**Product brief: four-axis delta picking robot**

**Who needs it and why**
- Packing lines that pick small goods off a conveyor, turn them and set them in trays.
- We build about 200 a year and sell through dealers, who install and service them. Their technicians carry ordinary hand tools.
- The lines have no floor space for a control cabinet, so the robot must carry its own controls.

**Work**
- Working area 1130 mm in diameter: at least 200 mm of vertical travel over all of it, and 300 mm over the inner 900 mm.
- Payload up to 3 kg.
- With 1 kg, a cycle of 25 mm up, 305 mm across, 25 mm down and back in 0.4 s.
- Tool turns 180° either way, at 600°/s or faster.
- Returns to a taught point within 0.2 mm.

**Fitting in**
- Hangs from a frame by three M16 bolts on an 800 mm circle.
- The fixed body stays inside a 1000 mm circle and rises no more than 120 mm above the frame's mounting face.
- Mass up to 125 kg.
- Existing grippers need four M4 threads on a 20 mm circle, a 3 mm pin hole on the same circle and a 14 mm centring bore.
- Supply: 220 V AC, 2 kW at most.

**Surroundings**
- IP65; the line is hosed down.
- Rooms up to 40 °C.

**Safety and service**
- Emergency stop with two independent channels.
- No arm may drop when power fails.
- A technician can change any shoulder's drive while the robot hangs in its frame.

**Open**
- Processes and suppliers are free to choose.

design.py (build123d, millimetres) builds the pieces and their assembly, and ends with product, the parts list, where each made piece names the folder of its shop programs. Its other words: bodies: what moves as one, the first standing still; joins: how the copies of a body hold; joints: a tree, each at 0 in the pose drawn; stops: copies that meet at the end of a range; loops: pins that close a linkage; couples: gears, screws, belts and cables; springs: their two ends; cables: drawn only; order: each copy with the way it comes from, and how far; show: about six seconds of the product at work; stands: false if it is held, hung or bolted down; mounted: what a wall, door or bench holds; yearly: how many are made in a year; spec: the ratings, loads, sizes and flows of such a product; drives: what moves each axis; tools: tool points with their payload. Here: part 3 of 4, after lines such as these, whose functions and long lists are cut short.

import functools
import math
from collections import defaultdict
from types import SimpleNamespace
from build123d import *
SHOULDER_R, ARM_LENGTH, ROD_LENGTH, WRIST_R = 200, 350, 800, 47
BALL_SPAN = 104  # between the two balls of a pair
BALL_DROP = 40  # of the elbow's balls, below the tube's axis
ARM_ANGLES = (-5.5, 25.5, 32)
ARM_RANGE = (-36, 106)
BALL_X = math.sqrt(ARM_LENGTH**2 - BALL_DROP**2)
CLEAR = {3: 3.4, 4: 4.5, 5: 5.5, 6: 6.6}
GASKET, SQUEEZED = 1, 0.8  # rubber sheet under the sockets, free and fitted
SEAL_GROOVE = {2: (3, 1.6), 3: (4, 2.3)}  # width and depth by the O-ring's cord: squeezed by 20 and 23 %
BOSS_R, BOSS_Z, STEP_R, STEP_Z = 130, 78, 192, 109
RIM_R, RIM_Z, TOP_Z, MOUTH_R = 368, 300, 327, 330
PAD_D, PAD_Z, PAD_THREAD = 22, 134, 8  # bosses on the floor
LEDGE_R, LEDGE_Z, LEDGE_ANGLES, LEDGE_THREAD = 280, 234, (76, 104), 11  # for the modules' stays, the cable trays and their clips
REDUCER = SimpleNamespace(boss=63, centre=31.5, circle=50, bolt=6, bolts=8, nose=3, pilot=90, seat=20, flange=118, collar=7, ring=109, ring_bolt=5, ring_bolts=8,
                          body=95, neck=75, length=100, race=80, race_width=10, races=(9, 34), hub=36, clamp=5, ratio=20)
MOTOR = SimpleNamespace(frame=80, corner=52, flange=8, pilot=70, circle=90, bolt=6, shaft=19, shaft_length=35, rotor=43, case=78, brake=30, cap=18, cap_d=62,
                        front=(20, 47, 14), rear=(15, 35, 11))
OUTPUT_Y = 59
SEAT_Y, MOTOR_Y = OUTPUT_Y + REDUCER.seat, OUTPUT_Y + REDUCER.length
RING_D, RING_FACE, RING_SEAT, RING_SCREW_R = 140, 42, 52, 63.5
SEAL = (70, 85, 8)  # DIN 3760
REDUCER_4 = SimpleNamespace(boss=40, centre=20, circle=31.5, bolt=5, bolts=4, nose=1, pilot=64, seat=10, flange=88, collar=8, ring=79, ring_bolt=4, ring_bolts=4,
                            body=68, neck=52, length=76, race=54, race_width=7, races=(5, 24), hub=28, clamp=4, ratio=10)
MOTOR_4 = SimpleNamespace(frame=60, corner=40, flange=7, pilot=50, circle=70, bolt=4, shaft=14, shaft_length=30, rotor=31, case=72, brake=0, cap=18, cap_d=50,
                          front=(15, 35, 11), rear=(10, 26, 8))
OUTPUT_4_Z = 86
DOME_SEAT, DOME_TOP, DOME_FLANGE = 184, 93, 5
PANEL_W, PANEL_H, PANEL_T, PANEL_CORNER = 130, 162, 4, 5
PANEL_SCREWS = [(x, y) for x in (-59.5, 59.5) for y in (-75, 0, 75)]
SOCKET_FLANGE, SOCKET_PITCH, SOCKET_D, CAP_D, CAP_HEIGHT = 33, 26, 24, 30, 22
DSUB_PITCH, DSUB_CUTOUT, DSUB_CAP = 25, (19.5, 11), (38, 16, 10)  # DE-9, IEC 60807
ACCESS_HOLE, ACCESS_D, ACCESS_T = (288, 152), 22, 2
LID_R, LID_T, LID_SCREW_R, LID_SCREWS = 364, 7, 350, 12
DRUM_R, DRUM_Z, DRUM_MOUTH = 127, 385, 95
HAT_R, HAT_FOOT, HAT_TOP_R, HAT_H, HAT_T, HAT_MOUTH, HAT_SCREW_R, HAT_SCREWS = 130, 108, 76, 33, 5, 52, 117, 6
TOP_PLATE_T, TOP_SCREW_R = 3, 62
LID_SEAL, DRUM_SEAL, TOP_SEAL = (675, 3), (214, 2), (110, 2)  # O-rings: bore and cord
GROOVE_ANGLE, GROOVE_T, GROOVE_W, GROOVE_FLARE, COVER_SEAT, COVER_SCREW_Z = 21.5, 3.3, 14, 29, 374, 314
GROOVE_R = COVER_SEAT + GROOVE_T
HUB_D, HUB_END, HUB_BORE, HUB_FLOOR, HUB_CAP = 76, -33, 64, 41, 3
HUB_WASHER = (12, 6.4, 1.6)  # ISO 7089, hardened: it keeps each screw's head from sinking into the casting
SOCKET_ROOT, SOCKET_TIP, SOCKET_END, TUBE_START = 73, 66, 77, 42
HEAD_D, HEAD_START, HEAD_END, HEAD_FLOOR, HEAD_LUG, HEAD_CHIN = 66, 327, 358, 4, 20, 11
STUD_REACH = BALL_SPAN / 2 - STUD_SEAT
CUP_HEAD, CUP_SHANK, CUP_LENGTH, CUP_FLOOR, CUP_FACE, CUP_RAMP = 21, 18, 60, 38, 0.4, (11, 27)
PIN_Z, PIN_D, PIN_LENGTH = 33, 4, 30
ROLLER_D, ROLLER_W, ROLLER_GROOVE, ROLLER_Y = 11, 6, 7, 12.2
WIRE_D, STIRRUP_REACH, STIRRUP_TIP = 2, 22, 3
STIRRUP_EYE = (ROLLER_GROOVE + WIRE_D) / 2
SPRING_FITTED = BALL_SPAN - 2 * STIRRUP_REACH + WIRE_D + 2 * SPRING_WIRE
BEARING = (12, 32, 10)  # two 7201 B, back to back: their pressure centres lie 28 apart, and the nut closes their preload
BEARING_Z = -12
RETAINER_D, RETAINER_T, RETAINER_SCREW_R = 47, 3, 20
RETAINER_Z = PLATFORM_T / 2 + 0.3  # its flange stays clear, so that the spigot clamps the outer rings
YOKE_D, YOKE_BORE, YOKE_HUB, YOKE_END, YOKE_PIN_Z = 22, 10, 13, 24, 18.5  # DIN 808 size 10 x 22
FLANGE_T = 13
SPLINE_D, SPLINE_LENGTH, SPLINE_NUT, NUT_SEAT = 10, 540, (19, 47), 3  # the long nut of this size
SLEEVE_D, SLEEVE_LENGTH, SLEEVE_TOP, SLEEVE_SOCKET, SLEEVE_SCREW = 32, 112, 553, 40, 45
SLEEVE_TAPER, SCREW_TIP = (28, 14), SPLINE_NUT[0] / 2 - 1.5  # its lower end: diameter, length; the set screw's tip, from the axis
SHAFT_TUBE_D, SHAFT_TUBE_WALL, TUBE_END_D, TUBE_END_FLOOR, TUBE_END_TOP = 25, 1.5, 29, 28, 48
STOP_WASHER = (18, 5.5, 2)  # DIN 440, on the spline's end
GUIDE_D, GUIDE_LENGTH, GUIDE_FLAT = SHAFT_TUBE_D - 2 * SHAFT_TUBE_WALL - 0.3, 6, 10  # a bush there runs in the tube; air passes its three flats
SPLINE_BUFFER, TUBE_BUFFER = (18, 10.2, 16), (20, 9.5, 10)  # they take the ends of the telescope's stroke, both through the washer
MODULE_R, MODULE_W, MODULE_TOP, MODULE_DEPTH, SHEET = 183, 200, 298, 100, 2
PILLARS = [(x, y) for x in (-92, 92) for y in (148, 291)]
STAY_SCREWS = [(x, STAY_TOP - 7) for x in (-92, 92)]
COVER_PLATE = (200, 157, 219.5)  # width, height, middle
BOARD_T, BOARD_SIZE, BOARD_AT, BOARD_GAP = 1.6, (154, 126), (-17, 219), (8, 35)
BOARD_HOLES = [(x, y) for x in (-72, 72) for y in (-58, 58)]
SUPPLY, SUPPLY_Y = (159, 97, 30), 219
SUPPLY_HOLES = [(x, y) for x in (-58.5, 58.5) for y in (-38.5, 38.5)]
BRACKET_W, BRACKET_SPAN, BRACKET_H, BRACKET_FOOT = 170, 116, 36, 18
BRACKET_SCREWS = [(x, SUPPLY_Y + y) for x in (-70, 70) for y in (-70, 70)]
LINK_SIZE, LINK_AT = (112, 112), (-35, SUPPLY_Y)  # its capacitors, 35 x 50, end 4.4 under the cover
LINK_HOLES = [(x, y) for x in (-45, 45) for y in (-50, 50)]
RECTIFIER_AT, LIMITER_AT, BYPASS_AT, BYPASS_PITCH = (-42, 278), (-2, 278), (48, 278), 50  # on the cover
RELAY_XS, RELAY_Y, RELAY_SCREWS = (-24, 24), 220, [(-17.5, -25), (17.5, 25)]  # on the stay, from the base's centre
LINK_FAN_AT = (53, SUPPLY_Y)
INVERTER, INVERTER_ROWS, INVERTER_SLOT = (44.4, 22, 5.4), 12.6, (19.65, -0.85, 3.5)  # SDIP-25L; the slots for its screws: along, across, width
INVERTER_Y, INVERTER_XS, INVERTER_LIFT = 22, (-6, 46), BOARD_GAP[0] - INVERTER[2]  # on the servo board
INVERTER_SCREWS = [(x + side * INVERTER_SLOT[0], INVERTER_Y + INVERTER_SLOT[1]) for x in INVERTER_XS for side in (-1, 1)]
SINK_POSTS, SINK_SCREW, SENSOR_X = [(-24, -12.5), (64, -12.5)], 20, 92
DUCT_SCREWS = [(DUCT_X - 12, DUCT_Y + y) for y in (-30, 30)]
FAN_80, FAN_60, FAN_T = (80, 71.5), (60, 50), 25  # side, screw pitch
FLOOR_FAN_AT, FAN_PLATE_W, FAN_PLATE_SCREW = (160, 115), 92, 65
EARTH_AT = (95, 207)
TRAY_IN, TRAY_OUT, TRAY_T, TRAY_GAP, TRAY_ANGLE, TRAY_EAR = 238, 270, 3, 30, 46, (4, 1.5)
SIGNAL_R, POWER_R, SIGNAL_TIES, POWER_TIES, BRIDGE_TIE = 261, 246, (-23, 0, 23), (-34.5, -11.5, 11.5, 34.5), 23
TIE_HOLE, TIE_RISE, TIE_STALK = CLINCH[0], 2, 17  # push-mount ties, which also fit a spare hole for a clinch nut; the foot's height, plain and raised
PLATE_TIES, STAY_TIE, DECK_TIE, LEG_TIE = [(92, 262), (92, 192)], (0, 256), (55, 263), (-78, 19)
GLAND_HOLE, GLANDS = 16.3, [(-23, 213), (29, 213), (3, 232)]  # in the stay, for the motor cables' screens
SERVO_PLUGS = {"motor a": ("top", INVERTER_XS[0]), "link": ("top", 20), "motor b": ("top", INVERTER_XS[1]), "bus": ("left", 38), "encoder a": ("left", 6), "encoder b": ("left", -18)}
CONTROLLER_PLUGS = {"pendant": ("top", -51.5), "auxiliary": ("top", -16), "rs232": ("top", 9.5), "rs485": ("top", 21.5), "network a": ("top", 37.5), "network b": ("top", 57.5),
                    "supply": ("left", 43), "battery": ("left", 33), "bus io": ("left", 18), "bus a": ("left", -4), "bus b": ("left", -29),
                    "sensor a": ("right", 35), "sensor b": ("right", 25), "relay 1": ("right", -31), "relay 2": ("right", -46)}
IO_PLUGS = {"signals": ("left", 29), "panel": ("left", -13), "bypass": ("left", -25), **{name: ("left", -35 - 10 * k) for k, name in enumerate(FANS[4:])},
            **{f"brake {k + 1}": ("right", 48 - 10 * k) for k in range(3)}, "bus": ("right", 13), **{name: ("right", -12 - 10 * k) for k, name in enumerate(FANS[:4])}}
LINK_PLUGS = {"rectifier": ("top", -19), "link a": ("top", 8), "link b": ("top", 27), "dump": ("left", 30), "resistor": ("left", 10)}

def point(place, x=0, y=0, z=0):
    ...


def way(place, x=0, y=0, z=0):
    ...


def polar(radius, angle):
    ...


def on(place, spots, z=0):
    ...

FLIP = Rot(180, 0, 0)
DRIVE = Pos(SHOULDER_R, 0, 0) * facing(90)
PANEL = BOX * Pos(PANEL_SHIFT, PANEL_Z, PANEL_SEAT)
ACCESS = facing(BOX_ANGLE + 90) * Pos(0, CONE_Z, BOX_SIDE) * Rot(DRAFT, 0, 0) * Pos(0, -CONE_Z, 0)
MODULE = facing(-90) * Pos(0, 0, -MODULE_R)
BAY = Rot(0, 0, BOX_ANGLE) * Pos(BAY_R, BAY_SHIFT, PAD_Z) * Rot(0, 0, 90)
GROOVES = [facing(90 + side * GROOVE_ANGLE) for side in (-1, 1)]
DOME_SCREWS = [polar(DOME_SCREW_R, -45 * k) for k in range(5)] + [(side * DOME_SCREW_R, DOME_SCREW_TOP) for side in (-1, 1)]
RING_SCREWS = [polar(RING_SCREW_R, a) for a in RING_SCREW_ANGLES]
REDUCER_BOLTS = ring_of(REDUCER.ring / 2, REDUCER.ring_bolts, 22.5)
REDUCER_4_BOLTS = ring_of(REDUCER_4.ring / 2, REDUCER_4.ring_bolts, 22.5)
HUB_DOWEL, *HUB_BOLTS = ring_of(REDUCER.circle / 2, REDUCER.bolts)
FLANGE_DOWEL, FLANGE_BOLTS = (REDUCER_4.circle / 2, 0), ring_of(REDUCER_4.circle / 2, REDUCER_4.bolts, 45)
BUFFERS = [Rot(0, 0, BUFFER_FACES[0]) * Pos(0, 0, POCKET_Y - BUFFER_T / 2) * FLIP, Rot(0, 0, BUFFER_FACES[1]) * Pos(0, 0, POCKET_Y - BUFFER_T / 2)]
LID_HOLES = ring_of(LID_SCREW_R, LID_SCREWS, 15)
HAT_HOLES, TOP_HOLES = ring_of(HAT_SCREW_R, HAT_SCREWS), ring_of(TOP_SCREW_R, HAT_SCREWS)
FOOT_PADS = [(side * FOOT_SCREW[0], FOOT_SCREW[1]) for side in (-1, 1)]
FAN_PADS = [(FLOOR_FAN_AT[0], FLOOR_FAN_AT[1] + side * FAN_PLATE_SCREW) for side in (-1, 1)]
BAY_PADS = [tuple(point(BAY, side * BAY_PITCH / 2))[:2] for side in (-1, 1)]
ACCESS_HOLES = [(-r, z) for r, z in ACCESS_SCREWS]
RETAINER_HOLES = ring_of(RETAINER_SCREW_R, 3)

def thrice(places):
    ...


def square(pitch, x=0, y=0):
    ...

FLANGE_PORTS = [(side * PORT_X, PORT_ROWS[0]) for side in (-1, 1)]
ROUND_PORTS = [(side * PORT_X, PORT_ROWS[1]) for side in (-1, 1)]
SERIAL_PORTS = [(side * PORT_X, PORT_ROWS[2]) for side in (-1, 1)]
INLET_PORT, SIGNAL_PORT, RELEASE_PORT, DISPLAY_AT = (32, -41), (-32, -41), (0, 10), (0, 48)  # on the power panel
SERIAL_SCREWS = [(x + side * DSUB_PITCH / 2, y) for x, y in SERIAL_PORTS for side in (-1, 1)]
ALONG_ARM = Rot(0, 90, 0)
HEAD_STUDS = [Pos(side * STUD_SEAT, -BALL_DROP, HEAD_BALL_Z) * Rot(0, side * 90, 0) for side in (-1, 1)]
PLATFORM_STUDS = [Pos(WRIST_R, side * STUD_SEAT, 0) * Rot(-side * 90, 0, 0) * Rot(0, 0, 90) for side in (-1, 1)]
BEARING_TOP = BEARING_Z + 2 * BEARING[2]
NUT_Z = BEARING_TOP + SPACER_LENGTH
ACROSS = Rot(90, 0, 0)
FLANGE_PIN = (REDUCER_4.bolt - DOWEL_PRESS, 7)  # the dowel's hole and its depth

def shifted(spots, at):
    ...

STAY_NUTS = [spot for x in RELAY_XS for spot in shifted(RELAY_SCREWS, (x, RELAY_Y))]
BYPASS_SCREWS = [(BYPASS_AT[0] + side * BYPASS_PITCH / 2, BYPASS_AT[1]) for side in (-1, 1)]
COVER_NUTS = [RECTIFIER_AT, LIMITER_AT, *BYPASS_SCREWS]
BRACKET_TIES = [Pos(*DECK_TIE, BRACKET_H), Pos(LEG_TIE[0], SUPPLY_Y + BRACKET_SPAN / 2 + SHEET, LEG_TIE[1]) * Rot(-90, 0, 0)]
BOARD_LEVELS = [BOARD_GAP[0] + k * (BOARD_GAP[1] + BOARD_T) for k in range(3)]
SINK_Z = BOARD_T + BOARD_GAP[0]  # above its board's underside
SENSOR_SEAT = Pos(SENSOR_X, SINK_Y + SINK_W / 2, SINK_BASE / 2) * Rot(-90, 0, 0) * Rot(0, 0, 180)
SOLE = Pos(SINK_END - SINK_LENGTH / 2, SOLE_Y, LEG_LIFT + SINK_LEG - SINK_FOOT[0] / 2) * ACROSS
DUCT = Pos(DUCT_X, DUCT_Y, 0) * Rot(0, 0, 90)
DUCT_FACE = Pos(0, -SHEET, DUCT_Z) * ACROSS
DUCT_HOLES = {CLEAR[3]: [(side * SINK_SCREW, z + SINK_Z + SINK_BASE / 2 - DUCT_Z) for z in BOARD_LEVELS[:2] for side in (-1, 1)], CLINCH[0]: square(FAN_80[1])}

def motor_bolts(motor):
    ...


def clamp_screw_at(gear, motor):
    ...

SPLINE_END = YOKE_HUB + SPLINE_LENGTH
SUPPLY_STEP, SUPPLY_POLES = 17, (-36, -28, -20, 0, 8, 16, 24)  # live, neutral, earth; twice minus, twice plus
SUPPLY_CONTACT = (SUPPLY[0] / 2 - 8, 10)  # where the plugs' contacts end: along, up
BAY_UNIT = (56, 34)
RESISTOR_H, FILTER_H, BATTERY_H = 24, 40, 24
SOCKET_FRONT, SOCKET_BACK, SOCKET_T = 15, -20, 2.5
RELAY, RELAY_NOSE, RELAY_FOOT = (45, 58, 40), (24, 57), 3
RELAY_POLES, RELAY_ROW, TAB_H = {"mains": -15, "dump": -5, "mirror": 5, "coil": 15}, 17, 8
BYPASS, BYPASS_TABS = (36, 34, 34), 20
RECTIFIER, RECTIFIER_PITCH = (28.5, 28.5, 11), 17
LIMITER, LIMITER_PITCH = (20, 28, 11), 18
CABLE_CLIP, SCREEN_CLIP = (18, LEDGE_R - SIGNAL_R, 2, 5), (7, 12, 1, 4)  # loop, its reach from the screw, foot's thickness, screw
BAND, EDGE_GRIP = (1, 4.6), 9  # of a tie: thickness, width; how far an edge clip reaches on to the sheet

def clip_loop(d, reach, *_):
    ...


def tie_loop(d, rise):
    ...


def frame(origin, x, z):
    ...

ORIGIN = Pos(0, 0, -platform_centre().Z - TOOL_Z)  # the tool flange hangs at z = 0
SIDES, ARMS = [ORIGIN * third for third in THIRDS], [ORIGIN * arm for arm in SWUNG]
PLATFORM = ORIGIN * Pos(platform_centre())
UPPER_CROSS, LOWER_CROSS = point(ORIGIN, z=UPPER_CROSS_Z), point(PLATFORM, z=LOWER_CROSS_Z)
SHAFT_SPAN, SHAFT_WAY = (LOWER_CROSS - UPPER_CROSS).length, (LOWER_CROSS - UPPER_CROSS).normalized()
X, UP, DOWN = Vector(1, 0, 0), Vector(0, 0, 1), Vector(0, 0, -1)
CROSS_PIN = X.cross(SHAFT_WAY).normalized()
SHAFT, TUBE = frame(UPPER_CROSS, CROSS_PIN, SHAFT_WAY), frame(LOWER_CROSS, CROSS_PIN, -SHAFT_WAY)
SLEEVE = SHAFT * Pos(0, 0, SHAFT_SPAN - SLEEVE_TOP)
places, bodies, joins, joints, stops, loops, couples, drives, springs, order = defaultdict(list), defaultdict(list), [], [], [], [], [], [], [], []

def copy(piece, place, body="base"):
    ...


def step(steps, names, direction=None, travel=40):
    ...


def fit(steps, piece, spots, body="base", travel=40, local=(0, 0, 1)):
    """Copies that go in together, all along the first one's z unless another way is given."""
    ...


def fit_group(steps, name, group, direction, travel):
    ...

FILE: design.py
def hinge(name, on_body, moves, at, axis, **more):
    joints.append({"name": name, "type": "hinge", "on": on_body, "moves": moves, "at": at, "axis": axis, **more})


def drive_unit(kind, number, gear, motor, place, carried):
    """Reducer and servomotor, joined on the bench."""
    steps, rotor, face, axis = [], f"rotor {number}", place * Pos(0, 0, gear.length), way(place, z=1)
    reducer = [copy(f"{kind} reducer housing", place), copy(f"{kind} reducer output", carried[0], carried[1]), copy(f"{kind} reducer input", place, rotor),
               *[copy(f"{kind} output bearing", place * Pos(0, 0, z)) for z in gear.races]]
    servo = [copy(f"{kind} motor stator", face), copy(f"{kind} motor rotor", face, rotor), copy(f"{kind} encoder", face),
             copy(f"{kind} motor front bearing", face * Pos(0, 0, 3)), copy(f"{kind} motor rear bearing", face * Pos(0, 0, motor.case - motor.rear[2]))]
    servo += [copy(f"{kind} brake", face)] if motor.brake else []
    step(steps, reducer)
    step(steps, servo, axis, 60)
    fit(steps, f"Cap screw M{motor.bolt}x{20 if motor.bolt == 6 else 16}", on(face, motor_bolts(motor), motor.flange), travel=140)
    fit(steps, f"Cap screw M{gear.clamp}x12", place * clamp_screw_at(gear, motor), rotor, 60)
    joins.append([reducer[2], servo[1], "clamp"])
    hinge(f"motor {number}", "base", rotor, place.position, axis)
    couples.append({"follows": f"motor {number}", "drive": f"axis {number}", "ratio": gear.ratio, "between": [reducer[2], reducer[1]], "unit": True})
    return steps, reducer, servo


BASE = fit(order, "Base", ORIGIN)

# Shoulder drives: each goes in and comes out through its dome's opening, motor and reducer as one
HUBS = [arm * Rot(-90, 0, 0) for arm in ARMS]
for k, (side, hub) in enumerate(zip(SIDES, HUBS)):
    lobe, inward, body = side * DRIVE, way(side, y=1), f"arm {k + 1}"
    unit, reducer, servo = drive_unit("Shoulder", k + 1, REDUCER, MOTOR, lobe * Pos(0, 0, OUTPUT_Y), (hub * Pos(0, 0, OUTPUT_Y), body))
    fit(unit, "Reducer O-ring", lobe * Pos(0, 0, OUTPUT_Y + 10), travel=30, local=(0, 0, -1))
    fit_group(order, f"shoulder drive {k + 1}", unit, inward, 420)
    fit(order, "Cap screw M5x16", on(lobe, REDUCER_BOLTS, SEAT_Y + REDUCER.collar), travel=260)  # tightened to 7 N m: friction holds the housing
    unit = []  # the lever takes its dowel on the bench, so that no press force passes through the reducer's bearings
    lever = fit(unit, "Stop lever", hub, body)
    joins.append([fit(unit, "Dowel 6x28", hub * Pos(*HUB_DOWEL, HUB_FLOOR), body, 30, (0, 0, -1)), lever, "press"])
    fit_group(order, f"stop lever {k + 1}", unit, -inward, 40)
    for buffer, limit in zip(fit(order, "Stop buffer", [lobe * buffer for buffer in BUFFERS], travel=30), ARM_RANGE):
        joins.append([buffer, BASE, "glue"])  # under its heel
        stops.append({"joint": f"axis {k + 1}", "at": limit - ARM_ANGLES[k], "between": [lever, buffer]})
    unit = []
    ring = fit(unit, "Seal ring", lobe)
    joins.append([fit(unit, "Shoulder seal", lobe * Pos(0, 0, RING_SEAT - SEAL[2]), travel=20), ring, "press"])
    fit_group(order, f"seal ring {k + 1}", unit, -inward, 60)
    joins.append([ring, BASE, "glue"])  # a flange sealant shuts off the stop's pocket; the screws hold the ring
    fit(order, "Button screw M5x20", [p * FLIP for p in on(lobe, RING_SCREWS, RING_FACE)])
    hinge(f"axis {k + 1}", "base", body, ARMS[k].position, inward, range=[limit - ARM_ANGLES[k] for limit in ARM_RANGE])
    # 2.4 N m rated and 7.2 peak at 3000 rpm, through 20 to 1 at 94 %
    drives.append({"joint": f"axis {k + 1}", "by": servo[:2], "rated": 45, "peak": 135, "speed": 900, "brake": True})

# Fourth drive
FOURTH = ORIGIN * Pos(0, 0, OUTPUT_4_Z)
joins.append([fit(order, "Fourth axis seal", ORIGIN * Pos(0, 0, BOSS_Z + 0.5), travel=200, local=(0, 0, -1)), BASE, "press"])
unit, reducer, servo = drive_unit("Fourth", 4, REDUCER_4, MOTOR_4, FOURTH, (FOURTH, "drive flange"))
fit_group(order, "fourth drive", unit, UP, 260)
fit(order, "Cap screw M4x16", on(FOURTH, REDUCER_4_BOLTS, REDUCER_4.seat + REDUCER_4.collar), travel=240)
hinge("axis 4", "base", "drive flange", FOURTH.position, UP, range=[-360, 360])
# 1.27 N m through 10 to 1 would give 12; the drive holds its current to 5 and 8 N m. With the joints at 43 degrees that is 6.9 and 11 in the spline, which bears 16 running and 23 at rest
drives.append({"joint": "axis 4", "by": servo[:2], "rated": 5, "peak": 8, "speed": 720, "brake": False})
unit = []  # the flange takes its dowel on the bench, like the stop levers
DRIVE_FLANGE = fit(unit, "Drive flange", Pos(UPPER_CROSS), "drive flange")
joins.append([fit(unit, "Dowel 5x14", FOURTH * Pos(*FLANGE_DOWEL, -FLANGE_PIN[1]), "drive flange", 20), DRIVE_FLANGE, "press"])
fit_group(order, "drive flange", unit, DOWN, 150)
joins.append([DRIVE_FLANGE, reducer[1], "glue"])  # a flange sealant shuts off the screw holes; the screws carry the torque
fit(order, "Cap screw M5x20", [p * FLIP for p in on(FOURTH, FLANGE_BOLTS, -FLANGE_T)], "drive flange", 180)


def behind(face, spots):
    """The same spots on the sheet's other side."""
    return [p * FLIP for p in on(face, spots, -SHEET)]


def clinch_nuts(steps, sheet, spots):
    joins.extend([nut, sheet, "press"] for nut in fit(steps, "Clinch nut M4", spots, travel=10))


def fan(steps, piece, pitch, place):
    fit(steps, piece, place)
    fit(steps, "Button screw M4x30", on(place, square(pitch), FAN_T))


# Floor fans, the units behind the panels and the earth point; the braking resistor lies on its pad with paste
FLOOR_FANS = [side * Pos(*FLOOR_FAN_AT, PAD_Z) for side in SIDES]
for k, (side, unit_name) in enumerate(zip(SIDES, ("Battery box", "Mains filter", "Braking resistor"))):
    unit = []
    clinch_nuts(unit, fit(unit, "Fan plate", FLOOR_FANS[k]), behind(FLOOR_FANS[k] * Pos(0, 0, SHEET), square(FAN_80[1])))
    fan(unit, "Floor fan", FAN_80[1], FLOOR_FANS[k] * Pos(0, 0, SHEET))
    fit_group(order, f"floor fan {k + 1}", unit, UP, 220)
    fit(order, unit_name, side * BAY, travel=220)
    fit(order, "Cap screw M5x8", on(side, FAN_PADS + BAY_PADS, PAD_Z + SHEET), travel=220)
EARTH = SIDES[1] * Pos(*EARTH_AT, PAD_Z) * Rot(0, 0, -30)
fit(order, "Earth tag", EARTH, travel=220)
fit(order, "Cap screw M5x8", EARTH * Pos(0, 0, 1), travel=220)

# Electronic modules
IO, POWER, MOTION = MODULES = [side * MODULE for side in SIDES]
IO_BOARD = IO * Pos(*BOARD_AT, BOARD_GAP[0])
LINK_BOARD = POWER * Pos(*LINK_AT, BRACKET_H + BOARD_GAP[0])
MOTION_BOARDS = [MOTION * Pos(*BOARD_AT, z) for z in BOARD_LEVELS]
HEAT_SINKS = [place * Pos(0, 0, SINK_Z) for place in MOTION_BOARDS[:2]]
SINK_FAN = MOTION * DUCT * DUCT_FACE
BRIDGE_RECTIFIER, INRUSH_LIMITER, BYPASS_RELAY = on(POWER, [RECTIFIER_AT, LIMITER_AT, BYPASS_AT], MODULE_DEPTH + SHEET)
COVER_FAN = MOTION * Pos(0, COVER_PLATE[2], MODULE_DEPTH + SHEET)
RELAYS = [SIDES[1] * Pos(x, RELAY_Y, LEDGE_Z + SHEET) * Rot(0, 0, turn) for x, turn in zip(RELAY_XS, (180, 0))]  # their mains poles lie side by side, their coils outside
SCREEN_GLANDS = on(SIDES[2], GLANDS, LEDGE_Z + SHEET)
MINUS_EARTH, SUPPLY_EARTH = on(SIDES[1], FOOT_PADS, PAD_Z + SHEET)  # the power module's feet also take the 24 V supply's two earth wires


holders, ALONG = {}, Rot(0, 0, 90)  # each with the place and diameter of its loop


def tie(steps, name, sheet, place, d, rise=TIE_RISE):
    joins.append([fit(steps, f"{'Cable' if rise == TIE_RISE else 'Raised'} tie {d}", place, travel=8), sheet, "press"])
    holders[name] = place * tie_loop(d, rise), d


def edge_clip(steps, name, sheet, edge, along=False):
    d, turn = (18, 90) if along else (8, 0)
    joins.append([fit(steps, f"Edge clip {d}", edge, travel=EDGE_GRIP + 3), sheet, "clamp"])
    holders[name] = edge * tie_loop(d, TIE_RISE) * Rot(0, 0, turn), d


def top_edge(face, x):
    return face * Pos(x, MODULE_TOP, -SHEET / 2) * Rot(-90, 0, 0)


def side_edge(face, side, y):
    return face * Pos(side * MODULE_W / 2, y, -SHEET / 2) * Rot(0, side * 90, 0) * ALONG


def power_stage(steps, number, place):
    """Built on the bench: the inverters are screwed to the sink, then the board is laid over their pins and soldered from its open side."""
    stage, sink_place, down = [], place * Pos(0, 0, SINK_Z), (0, 0, -1)
    joins.append([fit(stage, "Heat sink", sink_place), fit(stage, "Putty pad", sink_place * SOLE, travel=20), "glue"])  # by its own tack
    inverters = fit(stage, "Inverter", [place * Pos(x, INVERTER_Y, BOARD_T) for x in INVERTER_XS], local=down)
    fit(stage, "Button screw M3x10", [p * FLIP for p in on(sink_place, INVERTER_SCREWS, -INVERTER[2])])
    fit(stage, "Sink post M3x8", [p * FLIP for p in on(sink_place, SINK_POSTS)], travel=20)
    fit(stage, "Sink sensor", sink_place * SENSOR_SEAT, travel=20)
    fit(stage, "Button screw M3x6", sink_place * SENSOR_SEAT * Pos(0, 0, 1), travel=20)
    servo_board = fit(stage, "Servo board", place, local=down)
    fit(stage, "Button screw M3x5", [p * FLIP for p in on(place, SINK_POSTS)], travel=20)
    joins.extend([inverter, servo_board, "solder"] for inverter in inverters)
    fit_group(steps, f"power stage {number}", stage, way(place, z=1), 90)


def board_stack(steps, under, at, spots, boards):
    fit(steps, "Standoff M3x8", on(under, shifted(spots, at)), travel=20)
    fit(steps, "Button screw M3x5", behind(under, shifted(spots, at)), travel=20)
    for k, (name, place) in enumerate(boards):
        if name == "Servo board":
            power_stage(steps, k + 1, place)
        else:
            fit(steps, name, place, travel=90)
        fit(steps, "Standoff M3x35" if k < len(boards) - 1 else "Button screw M3x5", on(place, spots, BOARD_T), travel=60)


for name, side, module in zip(("input/output", "power", "motion"), SIDES, MODULES):
    unit, inward, cover_face = [], way(module, z=1), module * Pos(0, 0, MODULE_DEPTH + SHEET)
    plate = fit(unit, "Module plate", module)
    clinch_nuts(unit, plate, on(module, STAY_SCREWS))
    if module is IO:
        board_stack(unit, module, BOARD_AT, BOARD_HOLES, [("IO board", IO_BOARD)])
        for key, spot in zip(("brakes", "fans"), PLATE_TIES):
            tie(unit, key, plate, module * Pos(spot) * ALONG, 14)
    elif module is POWER:
        clinch_nuts(unit, plate, behind(module, BRACKET_SCREWS))
        fit(unit, "Switching supply", module * Pos(0, SUPPLY_Y, 0))
        fit(unit, "Button screw M3x5", behind(module, shifted(SUPPLY_HOLES, (0, SUPPLY_Y))), travel=20)
        bridge, deck = [], module * Pos(0, 0, BRACKET_H)
        bracket = fit(bridge, "Supply bracket", module)
        clinch_nuts(bridge, bracket, behind(deck, square(FAN_60[1], *LINK_FAN_AT)))
        tie(bridge, "mains on the deck", bracket, module * BRACKET_TIES[0] * ALONG, 8)
        board_stack(bridge, deck, LINK_AT, LINK_HOLES, [("Drive supply board", LINK_BOARD)])
        fan(bridge, "Module fan", FAN_60[1], deck * Pos(LINK_FAN_AT))
        fit_group(unit, "drive supply", bridge, inward, 60)
        fit(unit, "Button screw M4x6", on(module, BRACKET_SCREWS, SHEET), travel=100)
        tie(unit, "link out", bracket, module * BRACKET_TIES[1] * ALONG, 18, TIE_STALK)
        edge_clip(unit, "mains in", plate, side_edge(module, 1, 272))
        fit(unit, "Earth tag", [MINUS_EARTH, SUPPLY_EARTH], travel=20)
    else:
        board_stack(unit, module, BOARD_AT, BOARD_HOLES, list(zip(("Servo board", "Servo board", "Controller board"), MOTION_BOARDS)))
        duct = []
        bracket = fit(duct, "Fan bracket", module * DUCT)
        clinch_nuts(duct, bracket, behind(SINK_FAN, square(FAN_80[1])))
        clinch_nuts(duct, bracket, on(module, DUCT_SCREWS, SHEET))
        fit_group(unit, "fan bracket", duct, way(module, y=1), 100)
        fit(unit, "Button screw M3x8", on(SINK_FAN, DUCT_HOLES[CLEAR[3]]))
        fit(unit, "Button screw M4x8", behind(module, DUCT_SCREWS), travel=20)
        fan(unit, "Sink fan", FAN_80[1], SINK_FAN)
        edge_clip(unit, "link in", plate, top_edge(module, 80), True)
    fit(unit, "Pillar M4x100", on(module, PILLARS), travel=110)
    fit(unit, "Button screw M4x8", behind(module, PILLARS), travel=20)
    group = []
    cover = fit(group, "Module cover", module * Pos(0, 0, MODULE_DEPTH))
    if module is IO:
        for key, spot in zip(("encoder 4 first", "encoder 4"), (LIMITER_AT, BYPASS_SCREWS[1])):
            tie(group, key, cover, cover_face * Pos(spot) * ALONG, 8)
        for key, hand, y in (("bypass", -1, 240), ("cover fan", 1, 200)):
            edge_clip(group, key, cover, side_edge(cover_face, hand, y))
    elif module is POWER:
        clinch_nuts(group, cover, behind(cover_face, COVER_NUTS))
        for key, x in (("mains over", 14), ("link over", -64)):
            edge_clip(group, key, cover, top_edge(cover_face, x))
    else:
        clinch_nuts(group, cover, behind(cover_face, [*square(FAN_60[1], 0, COVER_PLATE[2]), RECTIFIER_AT]))
        fit(group, "Screen clip", cover_face * Pos(RECTIFIER_AT))
        fit(group, "Button screw M4x6", cover_face * Pos(*RECTIFIER_AT, SCREEN_CLIP[2]))
        holders["screen 4"] = cover_face * Pos(RECTIFIER_AT) * clip_loop(*SCREEN_CLIP), SCREEN_CLIP[0]
        for key, x in (("panel first", 0), ("panel", 82)):
            edge_clip(group, key, cover, top_edge(cover_face, x), True)
        edge_clip(group, "relays", cover, side_edge(cover_face, 1, 176))
    fit_group(unit, f"{name} cover", group, inward, 40)
    fit(unit, "Button screw M4x8", on(cover_face, PILLARS), travel=20)
    if module is MOTION:
        fan(unit, "Module fan", FAN_60[1], COVER_FAN)
    if module is POWER:
        fit(unit, "Bypass relay", BYPASS_RELAY)
        fit(unit, "Button screw M4x6", on(cover_face, BYPASS_SCREWS, 2))
        fit(unit, "Rectifier", BRIDGE_RECTIFIER)
        fit(unit, "Inrush limiter", INRUSH_LIMITER)
        fit(unit, "Button screw M4x16", [BRIDGE_RECTIFIER * Pos(0, 0, RECTIFIER[2]), INRUSH_LIMITER * Pos(0, 0, LIMITER[2])])
    shelf = []
    stay = fit(shelf, "Module stay", side)
    if module is IO:
        tie(shelf, "under the stay", stay, side * Pos(*STAY_TIE, LEDGE_Z) * FLIP * ALONG, 8)
    elif module is POWER:
        clinch_nuts(shelf, stay, behind(side * Pos(0, 0, LEDGE_Z + SHEET), STAY_NUTS))
        fit(shelf, "Stop relay", RELAYS)
        fit(shelf, "Button screw M4x8", [spot for relay in RELAYS for spot in on(relay, RELAY_SCREWS, RELAY_FOOT)], travel=70)
    else:
        fit(shelf, "Screen gland", SCREEN_GLANDS)
        fit(shelf, "Gland nut", behind(side * Pos(0, 0, LEDGE_Z + SHEET), GLANDS), travel=20)
    fit_group(unit, f"{name} stay", shelf, -inward, 40)
    fit(unit, "Button screw M4x8", behind(module * Pos(0, 0, -SHEET), STAY_SCREWS), travel=100)
    fit_group(order, f"{name} module", unit, UP, 220)
    tag = module is POWER
    fit(order, "Cap screw M5x10" if tag else "Cap screw M5x8", on(side, FOOT_PADS, PAD_Z + SHEET + tag), travel=220)

# Cable trays, with a tie wherever a cable passes; a holder on a tray goes by its bearing
TOP_TIES = {7: 18, 30: 18, 53: 18, 127: 18, 150: 18, 247: 14, 270: 14, 293: 14}
UNDER_TIES = {-4.5: 14, 18.5: 14, 41.5: 8, 64.5: 8, 115.5: 8, 138.5: 8, 258.5: 8, 281.5: 14, 304.5: 8}
for k, side in enumerate(SIDES):
    unit, gap, place = [], TRAY_GAP + 120 * k, side * Rot(0, 0, TRAY_GAP) * Pos(0, 0, LEDGE_Z + SHEET)
    tray = fit(unit, "Cable tray", place)
    for angle in (a for a in SIGNAL_TIES if gap + a in TOP_TIES):
        tie(unit, gap + angle, tray, place * Rot(0, 0, angle) * Pos(SIGNAL_R, 0, TRAY_T), TOP_TIES[gap + angle])
    for angle in (a for a in POWER_TIES if gap + a in UNDER_TIES):
        tie(unit, gap + angle, tray, place * Rot(0, 0, angle) * Pos(POWER_R, 0, 0) * FLIP, UNDER_TIES[gap + angle])
    if k == 2:
        tie(unit, "panel bridge", tray, place * Rot(0, 0, BRIDGE_TIE) * Pos(POWER_R, 0, TRAY_T) * ALONG, 18, TIE_STALK)
    fit_group(order, f"cable tray {k + 1}", unit, UP, 110)
CLIPS = {120 * k + angle: side * Rot(0, 0, angle) * Pos(LEDGE_R, 0, LEDGE_Z + SHEET + TRAY_T) for k, side in enumerate(SIDES) for angle in LEDGE_ANGLES}
holders.update({bearing: (clip * clip_loop(*CABLE_CLIP), CABLE_CLIP[0]) for bearing, clip in CLIPS.items()})
fit(order, "Cable clip", list(CLIPS.values()), travel=110)
fit(order, "Cap screw M5x16", [clip * Pos(0, 0, CABLE_CLIP[2]) for clip in CLIPS.values()], travel=110)

# Panels, access plates and domes. Panels, domes and lids seat on bare metal, which earths them
PANEL_FACES = [side * PANEL * Pos(0, 0, PANEL_T) for side in SIDES]


def in_groove(cord):
    return Pos(0, 0, -SEAL_GROOVE[cord][1] / 2)


def flange_socket(steps, socket, cap, place):
    fit(steps, "Socket gasket", place)
    place *= Pos(0, 0, SQUEEZED)
    fit(steps, socket, place)
    fit(steps, "Button screw M3x8", on(place, square(SOCKET_PITCH), SOCKET_T), travel=30)
    fit(steps, cap, place, travel=30)


for k, (side, name) in enumerate(zip(SIDES, ("Battery panel", "Power panel", "Signal panel"))):
    face, out, unit = PANEL_FACES[k], way(side * PANEL, z=1), []
    plate = fit(unit, name, side * PANEL)
    if name == "Power panel":
        flange_socket(unit, "Mains inlet", "Inlet cap", face * Pos(INLET_PORT))
        flange_socket(unit, "Signal socket", "Socket cap", face * Pos(SIGNAL_PORT))
        joins.append([fit(unit, "Status display", face * Pos(DISPLAY_AT)), plate, "glue"])
        fit(unit, "Button gasket", face * Pos(RELEASE_PORT))
        fit(unit, "Brake release button", face * Pos(*RELEASE_PORT, SQUEEZED))
        fit(unit, "Panel nut M16", face * Pos(*RELEASE_PORT, -PANEL_T) * FLIP)
    if name == "Signal panel":
        for port in FLANGE_PORTS:
            flange_socket(unit, "Signal socket", "Socket cap", face * Pos(port))
        for port, cap in zip(ROUND_PORTS, ("Black network cap", "Network cap")):
            fit(unit, "Network gasket", face * Pos(port))
            fit(unit, "Network socket", face * Pos(*port, SQUEEZED))
            fit(unit, "Panel nut M22", face * Pos(*port, -PANEL_T) * FLIP)
            fit(unit, cap, face * Pos(*port, SQUEEZED))
        fit(unit, "Serial gasket", on(face, SERIAL_PORTS))
        face *= Pos(0, 0, SQUEEZED)
        fit(unit, "Serial socket", on(face, SERIAL_PORTS))
        fit(unit, "Jack post M3x5", on(face, SERIAL_SCREWS, 1))
        fit(unit, "Serial cap", on(face, SERIAL_PORTS))
        fit(unit, "Button screw M3x6", on(face, SERIAL_SCREWS, DSUB_CAP[2] - 1))
    fit(order, "Panel O-ring", side * PANEL * in_groove(2), travel=20)
    fit_group(order, name.lower(), unit, out, 32)
    fit(order, "Cap screw M4x10", on(PANEL_FACES[k], PANEL_SCREWS), travel=20)
    joins.append([fit(order, "Access plate", side * ACCESS), BASE, "glue"])  # bedded in silicone on the unmachined face, over the core's vent
    fit(order, "Black button screw M4x8", on(side * ACCESS, ACCESS_HOLES, ACCESS_T))
    seat, unit = side * DRIVE * Pos(0, 0, DOME_SEAT), []
    fit(unit, "Motor dome", seat)
    fit(unit, "Dome O-ring", seat * in_groove(2).inverse(), travel=10, local=(0, 0, -1))
    fit_group(order, f"dome {k + 1}", unit, way(seat, z=1), 200)
    fit(order, "Cap screw M5x12", on(seat, DOME_SCREWS, DOME_FLANGE), travel=130)

# Lid and top cone
for piece, (_, cord), z, screw, spots, thick in (("Lid", LID_SEAL, TOP_Z, "Button screw M5x16", LID_HOLES, LID_T), ("Top cone", DRUM_SEAL, DRUM_Z, "Button screw M4x12", HAT_HOLES, HAT_T),
                                                 ("Top plate", TOP_SEAL, DRUM_Z + HAT_H, "Button screw M4x10", TOP_HOLES, TOP_PLATE_T)):
    fit(order, f"{piece} O-ring", ORIGIN * Pos(0, 0, z) * in_groove(cord))
    fit(order, piece, ORIGIN * Pos(0, 0, z))
    fit(order, screw, on(ORIGIN, spots, z + thick), travel=80)

# Upper arms. Hub and head are bonded in a jig that takes the hub by its pilot and dowel hole and the two balls in vees, parallel to the shoulder axis within 0.05
for k, (arm, hub) in enumerate(zip(ARMS, HUBS)):
    body, unit, head = f"arm {k + 1}", [], frame(point(arm, HEAD_END), way(arm, y=-1), way(arm, -1))
    hub_copy = fit(unit, "Arm hub", hub, body)
    joins.append([fit(unit, "Wear sleeve", hub * Pos(0, 0, HUB_FLOOR), body, 20), hub_copy, "press"])
    tube_copy = fit(unit, "Arm tube", arm * ALONG_ARM * Pos(0, 0, TUBE_START), body, 50)
    head_copy = fit(unit, "Elbow head", head, body, 50, (0, 0, -1))
    for seat in HEAD_STUDS:
        fit(unit, "Ball stud", head * seat * Pos(0, 0, STUD_REACH), body, 30)
    fit_group(order, f"upper arm {k + 1}", unit, way(arm, y=-1), 40)
    fit(order, "Hub washer", [p * FLIP for p in on(hub, HUB_BOLTS, HUB_FLOOR)], body, 110)
    fit(order, "Cap screw M6x30", [p * FLIP for p in on(hub, HUB_BOLTS, HUB_FLOOR - HUB_WASHER[2])], body, 110)  # tightened to 15.5 N m: friction carries the arm's torque
    joins += [[hub_copy, tube_copy, "glue"], [head_copy, tube_copy, "glue"], [fit(order, "Hub cap", hub * Pos(0, 0, HUB_END), body, 20, (0, 0, -1)), hub_copy, "press"]]


def pin_yoke(steps, stub, place, body):
    """The cross pin is tight in the stub, and a close fit in the yoke."""
    joins.append([fit(steps, "Dowel 4x22", place * Pos(0, YOKE_D / 2, YOKE_PIN_Z) * ACROSS, body), stub, "press"])


def universal_joint(cross_at, first, second, cross_body):
    """Two yokes, each a place and a body, and the cross between them."""
    return [copy("Joint yoke", *first), copy("Joint yoke", *second), copy("Joint cross", frame(cross_at, X, X.cross(CROSS_PIN)), cross_body)]


# Telescopic shaft. Sleeve and tube end are bonded in a jig with a pin through the cross hole of either stub, which puts the two joints in phase
shaft_steps = []
sleeve = fit(shaft_steps, "Spline sleeve", SLEEVE, "tube")
spline = [copy("Spline shaft", SHAFT, "spline"), copy("Spline nut", SLEEVE * Pos(0, 0, NUT_SEAT), "tube")]
step(shaft_steps, spline, SHAFT_WAY, 320)
joins.append([spline[1], sleeve, "glue"])  # retaining compound takes up the play round the set screw
fit(shaft_steps, "Set screw M4x10", SLEEVE * Pos(-SCREW_TIP - 10, 0, SLEEVE_SCREW) * Rot(0, -90, 0), "tube", 20)
spline_buffer = fit(shaft_steps, "Spline buffer", SHAFT * Pos(0, 0, SPLINE_END - GUIDE_LENGTH - SPLINE_BUFFER[2]), "spline", 30)
guide_bush = fit(shaft_steps, "Guide bush", SHAFT * Pos(0, 0, SPLINE_END - GUIDE_LENGTH), "spline", 20)
joins += [[guide_bush, spline[0], "press"], [spline_buffer, spline[0], "glue"]]  # the buffer only at its end next to the bush
stop_washer = fit(shaft_steps, "Stop washer", SHAFT * Pos(0, 0, SPLINE_END), "spline", 20)
fit(shaft_steps, "Cap screw M5x12", SHAFT * Pos(0, 0, SPLINE_END + STOP_WASHER[2]), "spline", 20)
shaft_tube = fit(shaft_steps, "Shaft tube", TUBE * Pos(0, 0, TUBE_END_FLOOR), "tube", 320, (0, 0, -1))
unit = []
tube_end = fit(unit, "Tube end", TUBE, "tube")
tube_buffer = fit(unit, "Tube buffer", TUBE * Pos(0, 0, TUBE_END_FLOOR), "tube")
fit_group(shaft_steps, "tube end", unit, SHAFT_WAY, 40)
joins += [[sleeve, shaft_tube, "glue"], [tube_end, shaft_tube, "glue"], [tube_buffer, tube_end, "glue"]]
TOP_YOKE, SPINDLE_YOKE = Pos(UPPER_CROSS), Pos(LOWER_CROSS) * FLIP
upper_joint = universal_joint(UPPER_CROSS, (TOP_YOKE, "drive flange"), (SHAFT, "spline"), "upper cross")
step(shaft_steps, upper_joint, -SHAFT_WAY, 30)
pin_yoke(shaft_steps, spline[0], SHAFT, "spline")
lower_joint = universal_joint(LOWER_CROSS, (SPINDLE_YOKE, "spindle"), (TUBE, "tube"), "lower cross")
step(shaft_steps, lower_joint, SHAFT_WAY, 30)
pin_yoke(shaft_steps, tube_end, TUBE, "tube")
fit_group(order, "telescopic shaft", shaft_steps, DOWN, 200)
pin_yoke(order, DRIVE_FLANGE, TOP_YOKE, "drive flange")

# Platform
unit = []
fit(unit, "Platform", PLATFORM, "platform")
for k in range(2):
    place = PLATFORM * Pos(0, 0, BEARING_Z + k * BEARING[2])
    step(unit, [copy("Spindle bearing outer ring", place, "platform"), copy("Spindle bearing inner ring", place, "spindle")], UP, 30)
fit(unit, "Bearing retainer", PLATFORM, "platform", 20)
fit(unit, "Button screw M3x10", on(PLATFORM, RETAINER_HOLES, RETAINER_Z + RETAINER_T), "platform", 20)
spindle = fit(unit, "Tool spindle", PLATFORM, "spindle", 60, (0, 0, -1))
fit(unit, "Spindle spacer", PLATFORM * Pos(0, 0, BEARING_TOP), "spindle")
fit(unit, "Spindle nut", PLATFORM * Pos(0, 0, NUT_Z), "spindle")
for seat in thrice(PLATFORM_STUDS):
    fit(unit, "Ball stud", PLATFORM * seat * Pos(0, 0, STUD_REACH), "platform", 14)
fit_group(order, "platform", unit, DOWN, 40)
pin_yoke(order, spindle, SPINDLE_YOKE, "spindle")

# Each rod is bonded with its cups seated on two balls of a jig, 800 apart, and their cross pins on a flat
for k, (arm, side) in enumerate(zip(ARMS, SIDES)):
    pair = []
    for hand, letter in ((-1, "a"), (1, "b")):
        body, unit = f"rod {k + 1}{letter}", []
        elbow, wrist = point(arm, BALL_X, hand * BALL_SPAN / 2, -BALL_DROP), PLATFORM.position + way(side, WRIST_R, hand * BALL_SPAN / 2)
        top = frame(elbow, way(side, y=-hand), wrist - elbow)
        ends = [top, top * Pos(0, 0, ROD_LENGTH) * FLIP]
        rod_copy = fit(unit, "Forearm rod", top * Pos(0, 0, CUP_FLOOR), body)
        for end in ends:
            cup = fit(unit, "Cup", end, body, 30, (0, 0, -1))
            joins += [[cup, rod_copy, "glue"], [fit(unit, "Cup liner", end * ALONG_ARM, body, 25), cup, "snap"],
                      [fit(unit, "Dowel 4x30", end * Pos(0, PIN_LENGTH / 2, PIN_Z) * ACROSS, body), cup, "press"]]
        fit_group(order, f"forearm {k + 1}{letter}", unit, way(top, -1), 12)
        joints.append({"name": f"elbow {k + 1}{letter}", "type": "ball", "on": f"arm {k + 1}", "moves": body, "at": elbow, "axis": way(top, z=1)})
        if body == "rod 1a":
            joints.append({"name": "wrist 1a", "type": "ball", "on": body, "moves": "platform", "at": wrist, "axis": way(top, z=1)})
        else:
            loops.append({"between": [body, "platform"], "type": "ball", "at": wrist, "axis": way(side, 1, hand).normalized()})
        pair.append((body, ends))
    for j, which in enumerate(("elbow", "wrist")):
        body, pins = f"{which} spring {k + 1}", [point(ends[j], z=PIN_Z) for _, ends in pair]
        axis = way(pair[0][1][j], y=1)
        for pin, other, (_, ends) in zip(pins, pins[::-1], pair):
            along = (other - pin).normalized()
            square_on = frame(pin, along, way(ends[j], z=1) - along * along.dot(way(ends[j], z=1)))
            rollers = [fit(order, "Spring roller", square_on * Rot(-90 * s, 0, 0) * Pos(0, 0, ROLLER_Y), body, 8) for s in (-1, 1)]
            place = square_on * Rot(0, math.degrees(math.asin(STIRRUP_EYE / STIRRUP_REACH)), 0)
            stirrup = copy("Stirrup", place, body)
            outward = math.copysign(60, way(place, y=1).dot(way(side, 1)))
            order.append({"put": [stirrup], "path": [way(place, -8), way(place, z=11), way(place, 36), way(place, y=outward)]})
            joins += [[stirrup, roller, "linked"] for roller in rollers]  # open hooks, which the spring draws into the rollers' grooves
        spring = copy("Spring", frame(pins[0], way(place, z=1), pins[1] - pins[0]) * Pos(0, 0, (BALL_SPAN - SPRING_FITTED) / 2), body)
        step(order, [spring], way(place, z=1), 20)
        springs.append({"copy": spring, **{end: [body, point(places["Spring"][-1], z=z)] for end, z in (("from", 0), ("to", SPRING_FITTED))}})
        hinge(body, pair[0][0], body, pins[0], axis)  # rollers, stirrups and spring swing on the two cross pins as one body
        loops += [{"between": [body, pair[1][0]], "at": pins[1] + axis * y, "axis": axis} for y in (-ROLLER_Y, ROLLER_Y)]

# The fourth axis runs from the drive flange through both crosses to the spindle
hinge("upper cross", "drive flange", "upper cross", UPPER_CROSS, X)
hinge("upper yoke", "upper cross", "spline", UPPER_CROSS, CROSS_PIN)
SPANS = (SPLINE_END + STOP_WASHER[2] + TUBE_BUFFER[2] + TUBE_END_FLOOR, SLEEVE_TOP - NUT_SEAT - SPLINE_NUT[1] + SPLINE_END - GUIDE_LENGTH - SPLINE_BUFFER[2])
SLIDE_RANGE = [span - SHAFT_SPAN for span in SPANS]
stops += [{"joint": "telescope", "at": at, "between": pair} for at, pair in zip(SLIDE_RANGE, ([tube_buffer, stop_washer], [spline[1], spline_buffer]))]
joints.append({"name": "telescope", "type": "slide", "on": "spline", "moves": "tube", "at": SLEEVE.position, "axis": SHAFT_WAY, "range": SLIDE_RANGE})
hinge("lower yoke", "tube", "lower cross", LOWER_CROSS, CROSS_PIN)
hinge("spindle", "platform", "spindle", PLATFORM.position, UP)
loops += [{"between": ["lower cross", "spindle"], "at": LOWER_CROSS + X * ear, "axis": X} for ear in (-9, 9)]

# Rim covers
for side in SIDES:
    fit(order, "Rim cover", side, travel=120, local=(0, 1, 0))
    for groove in GROOVES:
        fit(order, "Button screw M5x12", side * groove * Pos(0, COVER_SCREW_Z, GROOVE_R))


# ---------------------------------------------------------------- wiring
# Rails
#   220 V AC, 16 A rms at the full 2000 W (the bridge draws it in pulses), 2.5 mm2: inlet, filter with a 20 A fuse; from there to the 24 V supply, and through both
#   stop relays in series and the inrush limiter to the rectifier. The bypass relay shorts the limiter once the servo boards read the link as charged. Tabs take insulated receptacles.
#   Earth: the inlet's wire has a screw of its own in the casting, which earths the motors, the module plates, the heat sinks, and the 24 V supply's frame and minus.
#   310 V DC, 6.5 A mean: rectifier, drive supply board (2720 uF at 450 V, charge lamp, chopper and braking resistor), one link cable to each servo board.
#   24 V DC, 6.5 A: switching supply, controller board (5 A fuse, and one for each branch), bus cables to the other boards, which make 12 V, 5 V, 3.3 V and, behind 8 mm of barrier, 15 V.
#   24 V DC, 0.75 A, for the user: an isolating converter and a resetting fuse on the input/output board.
#   3.6 V: battery box, controller board (diode and 100 ohm against charging and shorts), bus cables, servo boards, encoders.
# Loads
#   Motors 1, 2 (4.2 A rms rated, 12.6 peak, 17.8 at its crest): 30 A inverters A, B of the first servo board; motors 3 (as 1 and 2) and 4 (2.6 A, 7.8 A): B, A of the second; 3 x 1 mm2.
#   Their screens are earthed in the glands of the motion module's stay, and in the clip on its cover.
#   Each axis has two phase current sensors, and a shunt that trips its inverter at 36 A. A sensor on each heat sink goes to the controller board, which has one for the air.
#   Encoders 1 to 4: the RS-485 port beside their motor's inverter; 3 x 2 x 0.2 mm2, screened.
#   Brakes 1 to 3 (24 V, 0.5 A): brake outputs of the input/output board with 50 V clamps, fed while both stop channels run, or by the release button; 2 x 0.5 mm2.
#   Stops: two channels, each with its own fuse and pulsed feed on the controller board. They pass the cell's emergency stops (auxiliary socket) and the pendant's stop button
#   in series; then the cell's guard door in automatic, or the pendant's enabling switch in teaching. When either opens, the motors brake the arms along their path, in
#   0.12 s from full speed (stop category 1). After 0.2 s a timer in each channel takes the gate drive from all four inverters (through the bus cables), drops the
#   brakes, and drops its relay. The relays cut the mains and empty the link through the braking resistor, to 60 V in 0.3 s, as they do when the supply fails;
#   their mirror contacts are read before each start.
#   Six fans (24 V, 0.1 to 0.15 A), bypass relay, display, release button, 12 isolated inputs and 8 isolated, short-proof outputs: the input/output board.
#   Conveyor encoders, two Ethernet ports for camera and host, RS-232 and RS-485: the controller board.
# Mains, link and motor leads have ties of their own, and keep 3 mm or more from all other leads. Every signal plug on a board is latched.

BEND, PLUGGED = 3.1, 4  # cable diameters; how far a lead reaches into a board's socket
POWER_LEVEL, RISER_R = 312, TRAY_OUT + 12  # under the lid's ribs; where leads climb past a tray
GREY, GREEN, RED, DARK, EARTH_CORE = "grey rubber", "#2c8a3c rubber", "red rubber", "black rubber", "#b8c820 rubber"
ORANGE, LIVE, NEUTRAL, LINK_PLUS, LINK_MINUS, LINK_SHEATH = "#e8741c rubber", "brown rubber", "blue rubber", "#a01818 rubber", "#303038 rubber", "white rubber"  # mains and 310 V
cables = []


def via(lane, *names):
    """Through these holders: in the middle, or against the band at an angle from their x toward their z."""
    return [(*holders[name], lane) for name in names]


def cable(d, finish, way_points):
    """Straight between its corners and through each holder, and rounded at each corner."""
    spots, corners = [item if isinstance(item, Vector) else item[0].position for item in way_points], []
    for k, item in enumerate(way_points):
        if isinstance(item, Vector):
            corners.append(item)
        else:
            loop, size, lane = item
            x, z = (0, 0) if lane is None else polar((size - d) / 2, lane)
            ahead = math.copysign(BEND * d + 4, way(loop, y=1).dot((spots[k + 1] - spots[k]).normalized() + (spots[k] - spots[k - 1]).normalized()))
            corners += [point(loop, x, -ahead, z), point(loop, x, ahead, z)]
    legs = [b - a for a, b in zip(corners, corners[1:])]
    wanted = [0, *(max(BEND * d * math.tan(math.radians(a.get_angle(b)) / 2), 1) for a, b in zip(legs, legs[1:])), 0]
    share = [min(0.99 * leg.length / (a + b), 1) for leg, a, b in zip(legs, wanted, wanted[1:])]
    through = [(corners[0], legs[0])]
    for k, corner in enumerate(corners[1:-1]):
        before, after, reach = legs[k].normalized(), legs[k + 1].normalized(), wanted[k + 1] * min(share[k : k + 2])
        through += [(corner - before * reach, before), (corner + after * reach, after)]
    cables.append({"d": d, "finish": finish, "through": [["base", at, heading.normalized()] for at, heading in [*through, (corners[-1], legs[-1])]]})


def lead(place, *corners):
    """From a terminal outward."""
    return [point(place, *corner) for corner in corners]


def around(bearing, radius=RISER_R, level=LEDGE_Z + 18):
    return [point(ORIGIN, *polar(radius, bearing), level)]


def inboard(bearing, level=LEDGE_Z + 13):
    return around(bearing, TRAY_IN - 10, level)


def overhead(start, end, level):
    return [*start, *(Vector(spot.X, spot.Y, ORIGIN.position.Z + level) for spot in (start[-1], end[-1])), *end[::-1]]


def plug(place, plugs, name, size=BOARD_SIZE, out=26, pole=0):
    edge, along = plugs[name]
    side = 1 if edge == "right" else -1
    return lead(place, *[(along + pole, size[1] / 2 + x, BOARD_T + 4) if edge == "top" else (side * (size[0] / 2 + x), along + pole, BOARD_T + 4) for x in (-PLUGGED, out)])


def port(panel_face, at, back=SOCKET_BACK + SQUEEZED, out=30):
    return lead(panel_face, (*at, back), (*at, back - out))


controller = functools.partial(plug, MOTION_BOARDS[2], CONTROLLER_PLUGS)
io = functools.partial(plug, IO_BOARD, IO_PLUGS)
link = functools.partial(plug, LINK_BOARD, LINK_PLUGS, size=LINK_SIZE)
FILTER = SIDES[1] * BAY * Pos(0, 0, FILTER_H)
INNER, OUTER = -1, 1


def supply_pole(k, out=45):
    return lead(POWER, *[(SUPPLY_CONTACT[0] + x, SUPPLY_Y + SUPPLY_POLES[k], SUPPLY_CONTACT[1]) for x in (0, out)])


def relay_tab(k, pole, row=INNER, out=20, splay=0):
    x, y, z = RELAY_POLES[pole], row * RELAY_ROW * (1 if k else -1), RELAY[2] + TAB_H
    return lead(RELAYS[k], (x, y, z), (x + splay, y, z + out))


def bypass_tab(x, y, out=14):
    return lead(BYPASS_RELAY, *[(x * BYPASS_TABS / 2, y * BYPASS_TABS / 2, BYPASS[2] + TAB_H + z) for z in (0, out)])


def limiter_tab(y, out):
    return lead(INRUSH_LIMITER, *[(0, y * LIMITER_PITCH / 2, LIMITER[2] + 10 + z) for z in (0, out)])


def bridge_tab(x, y, out):
    return lead(BRIDGE_RECTIFIER, *[(x * RECTIFIER_PITCH / 2, y * RECTIFIER_PITCH / 2, RECTIFIER[2] + 10 + z) for z in (0, out)])


# Mains
for k, (finish, side) in enumerate(((LIVE, 1), (NEUTRAL, -1))):
    inlet = port(PANEL_FACES[1], (INLET_PORT[0] + 5 * side, INLET_PORT[1] + 3), out=12)
    cable(3.6, finish, overhead(inlet, lead(FILTER, (18 + 5 * side, 8, 0)), PAD_Z + FILTER_H + 20))
    cable(2.5, finish, lead(FILTER, (-6, 8 * side, 0), (-6, 8 * side, 13 - 4 * side)) + supply_pole(k, 45 + 8 * k)[::-1])
cable(3.6, EARTH_CORE, overhead(port(PANEL_FACES[1], (INLET_PORT[0], INLET_PORT[1] - 4), out=12), lead(EARTH, (18, 0, 2), (30, 0, 2)), PAD_Z + FILTER_H + 30))
cable(2.5, EARTH_CORE, lead(SUPPLY_EARTH, (18, 0, 2), (27, 0, 2), (27, 0, 30), (60, -6, 45)) + supply_pole(2, 40)[::-1])
cable(2.5, EARTH_CORE, lead(MINUS_EARTH, (18, 0, 2), (30, 0, 4), (36, 0, 50), (165, -4, 76)) + supply_pole(3, 40)[::-1])
for finish, side, lane in ((LIVE, 1, 0), (NEUTRAL, -1, 180)):
    feed = lead(FILTER, (-20, 8 * side, 0), (-20, 8 * side, 20)) + lead(POWER, (112 + 3 * side, 232, -16)) + via(lane, "mains in") + lead(POWER, (107 + 2 * side, 272 + 2 * side, 46 + 2 * side))
    feed += via(lane, "mains on the deck") + lead(POWER, (34, POWER_LEVEL - 2 + 2 * side, 43 - 4 * side))
    if finish == LIVE:
        cable(3.6, LIVE, feed + lead(POWER, (9, POWER_LEVEL, 8)) + relay_tab(1, "mains", out=28)[::-1])
    else:
        cable(3.6, NEUTRAL, feed + via(180, "mains over") + lead(POWER, (-28, POWER_LEVEL + 4, 146)) + bridge_tab(-1, 1, 26)[::-1])
cable(3.6, LIVE, relay_tab(0, "mains", OUTER, 24, 5) + relay_tab(1, "mains", OUTER, 24, 5)[::-1])
cable(3.6, LIVE, relay_tab(0, "mains", out=28) + via(0, "mains over") + lead(POWER, (16, 305, 168)) + bypass_tab(-1, 1, 24)[::-1])
for y in (-1, 1):
    cable(2.5 if y > 0 else 3.6, LIVE, bypass_tab(-1, y, 12) + limiter_tab(y, 33)[::-1])
cable(3.6, LIVE, limiter_tab(-1, 16) + bridge_tab(1, -1, 16)[::-1])

# The 310 V link; each of the rectifier's wires takes two poles of its plug
for finish, side, lane in ((LINK_PLUS, -1, 180), (LINK_MINUS, 1, 0)):
    start = bridge_tab(side, side, 18) + lead(POWER, (-66 if side < 0 else -52, 305, 141))
    cable(3.6, finish, start + via(lane, "link over") + link("rectifier", out=30, pole=7.6 * side)[::-1])
for name, servo_board, lanes, turn in (("link a", MOTION_BOARDS[0], (210, 210), [(24, 304, -5)]), ("link b", MOTION_BOARDS[1], (330, 330), [])):
    crossing = via(lanes[0], "link out") + via(lanes[1], "link in") + lead(MOTION, *turn)
    cable(6, LINK_SHEATH, link(name, out=31) + crossing + plug(servo_board, SERVO_PLUGS, "link", out=22)[::-1])
resistor = lead(SIDES[2] * BAY, (BAY_UNIT[0] / 2, 12, 12), (BAY_UNIT[0] / 2 + 22, 12, 12), (BAY_UNIT[0] / 2 + 22, 22, 66))
cable(6, LINK_SHEATH, resistor + via(180, 281.5) + via(None, 258.5) + link("resistor", out=38)[::-1])
for k, (side, lane) in enumerate(((1, 70), (-1, 110))):
    start, end = link("dump", out=20 - 2 * side, pole=3.8 * side), relay_tab(k, "dump")
    cable(2.5, LINK_PLUS, start + lead(POWER, (-108, 311, 36 - 2 * side)) + via(lane, "link out") + lead(POWER, (-19 + 38 * k, 305, 10 + 6 * k)) + end[::-1])
cable(2.5, LINK_PLUS, relay_tab(0, "dump", OUTER, 32) + relay_tab(1, "dump", OUTER, 32)[::-1])

# Motors, encoders and brakes: the shoulders' leads run back through the lobe's mouth and rise to the trays
SERVO_AXES = [(MOTION_BOARDS[0], "a"), (MOTION_BOARDS[0], "b"), (MOTION_BOARDS[1], "b"), (MOTION_BOARDS[1], "a")]
MOTOR_WAYS = [via(0, 18.5, -4.5), via(None, 138.5, 115.5, "under the stay", 64.5, 41.5) + via(180, 18.5, -4.5), via(0, 281.5) + via(None, 304.5)]
ENCODER_WAYS = [around(40) + via(310, 30) + inboard(19), around(159) + via(0, 150, 127, 104, 76, 53, 30) + inboard(17, 254), around(261) + via(0, 270, 293, 316, 344, 7) + inboard(14, 262)]
BRAKE_WAYS = [around(21) + via(50, 30) + via(45, "brakes"), around(162, level=262) + via(50, 150, 127, 104, 76) + lead(IO, (130, 254, -40), (135, 252, 8)) + via(10, "brakes"),
              around(259, level=262) + via(100, 270, 293, 316, 344, 7, 30) + via(90, "brakes")]
for k, (servo_board, letter) in enumerate(SERVO_AXES):
    power, feedback = plug(servo_board, SERVO_PLUGS, f"motor {letter}", out=34 + 4 * (k > 1)), plug(servo_board, SERVO_PLUGS, f"encoder {letter}", out=44)
    if k < 3:
        motor, top, end = SIDES[k] * DRIVE * Pos(0, 0, MOTOR_Y), MOTOR.frame / 2 + 5, MOTOR.case + MOTOR.brake + 7
        gland = lead(SCREEN_GLANDS[k], (0, 0, -50 if k == 1 else -34), (0, 0, power[-1].Z - SCREEN_GLANDS[k].position.Z))
        cable(7, ORANGE, lead(motor, (0, top, MOTOR.case - 31), (0, top + 7, -12), (-32, 105, -49)) + MOTOR_WAYS[k] + gland + power[::-1])
        cable(5, GREEN, lead(motor, (-MOTOR.cap_d / 2 - 9, 0, end), (-52, 0, end - 20), (-56, 0, -19), (-56, 150, -19)) + ENCODER_WAYS[k] + feedback[::-1])
        brake = lead(motor, (-7, top, MOTOR.case + 10), (-23, top, MOTOR.case + 10), (-23, top + 5, -10), (-44, 100, -30), (-44, 150, -30))
        cable(4.5, GREY, brake + BRAKE_WAYS[k] + io(f"brake {k + 1}")[:1])
    else:
        motor = FOURTH * Pos(0, 0, REDUCER_4.length)
        start = lead(motor, (10, MOTOR_4.frame / 2 + 5, MOTOR_4.case - 17), (52, MOTOR_4.frame / 2 + 8, MOTOR_4.case - 17)) + lead(MOTION, (-54, 224, 114))
        cable(7, ORANGE, start + via(None, "screen 4") + lead(MOTION, (-54, 328, 106)) + power[::-1])
        start = lead(motor, *[(x, 0, MOTOR_4.case + z) for x, z in ((-MOTOR_4.cap_d / 2 - 5, 13), (-MOTOR_4.cap_d / 2 - 5, 32))]) + lead(IO, (-24, 266, 150))
        cable(5, GREEN, start + via(None, "encoder 4 first", "encoder 4") + feedback[::-1])

# 24 V, bus, relays, heat sink sensors and battery
for k, finish, lane in ((4, DARK, 175), (5, RED, 145)):
    cable(2.8, finish, supply_pole(k, 60) + inboard(163, 237 + 4 * k - 6) + via(lane, 150, 127, 104, 76, 53, 30) + controller("supply", pole=3.8 * (k - 4.5))[::-1])
cable(5, GREY, controller("bus io", out=44) + via(160, "brakes") + io("bus")[:1])
for name, servo_board, out in zip(("bus a", "bus b"), MOTION_BOARDS, (26, 18)):
    cable(5, GREY, controller(name, out=out) + plug(servo_board, SERVO_PLUGS, "bus", out=out)[::-1])
for k, (lanes, last) in enumerate((((0, 150), lead(POWER, (-20, 256, -84))), ((180, 215), lead(POWER, (0, 246, -84)) + via(None, 196) + lead(POWER, (88, 284, -70))))):
    sheath_end = lead(POWER, (34 * (2 * k - 1), 292, -78))
    run = via(lanes[0], "relays") + lead(MOTION, (135, 190 - 6 * k, 118)) + inboard(279 + k, 252 - 5 * k) + via(lanes[1], 270, 247) + via(90 - 90 * k, 224) + last
    cable(4, GREY, controller(f"relay {k + 1}")[:1] + run + sheath_end)
    for pole, row, finish in (("coil", INNER, RED), ("coil", OUTER, DARK), ("mirror", INNER, GREY), ("mirror", OUTER, GREY)):
        end = relay_tab(k, pole, row, 15 if row == INNER else 8)
        cable(1.6, finish, sheath_end + ([end[-1] + way(POWER, z=-44)] if row == INNER else []) + end[::-1])
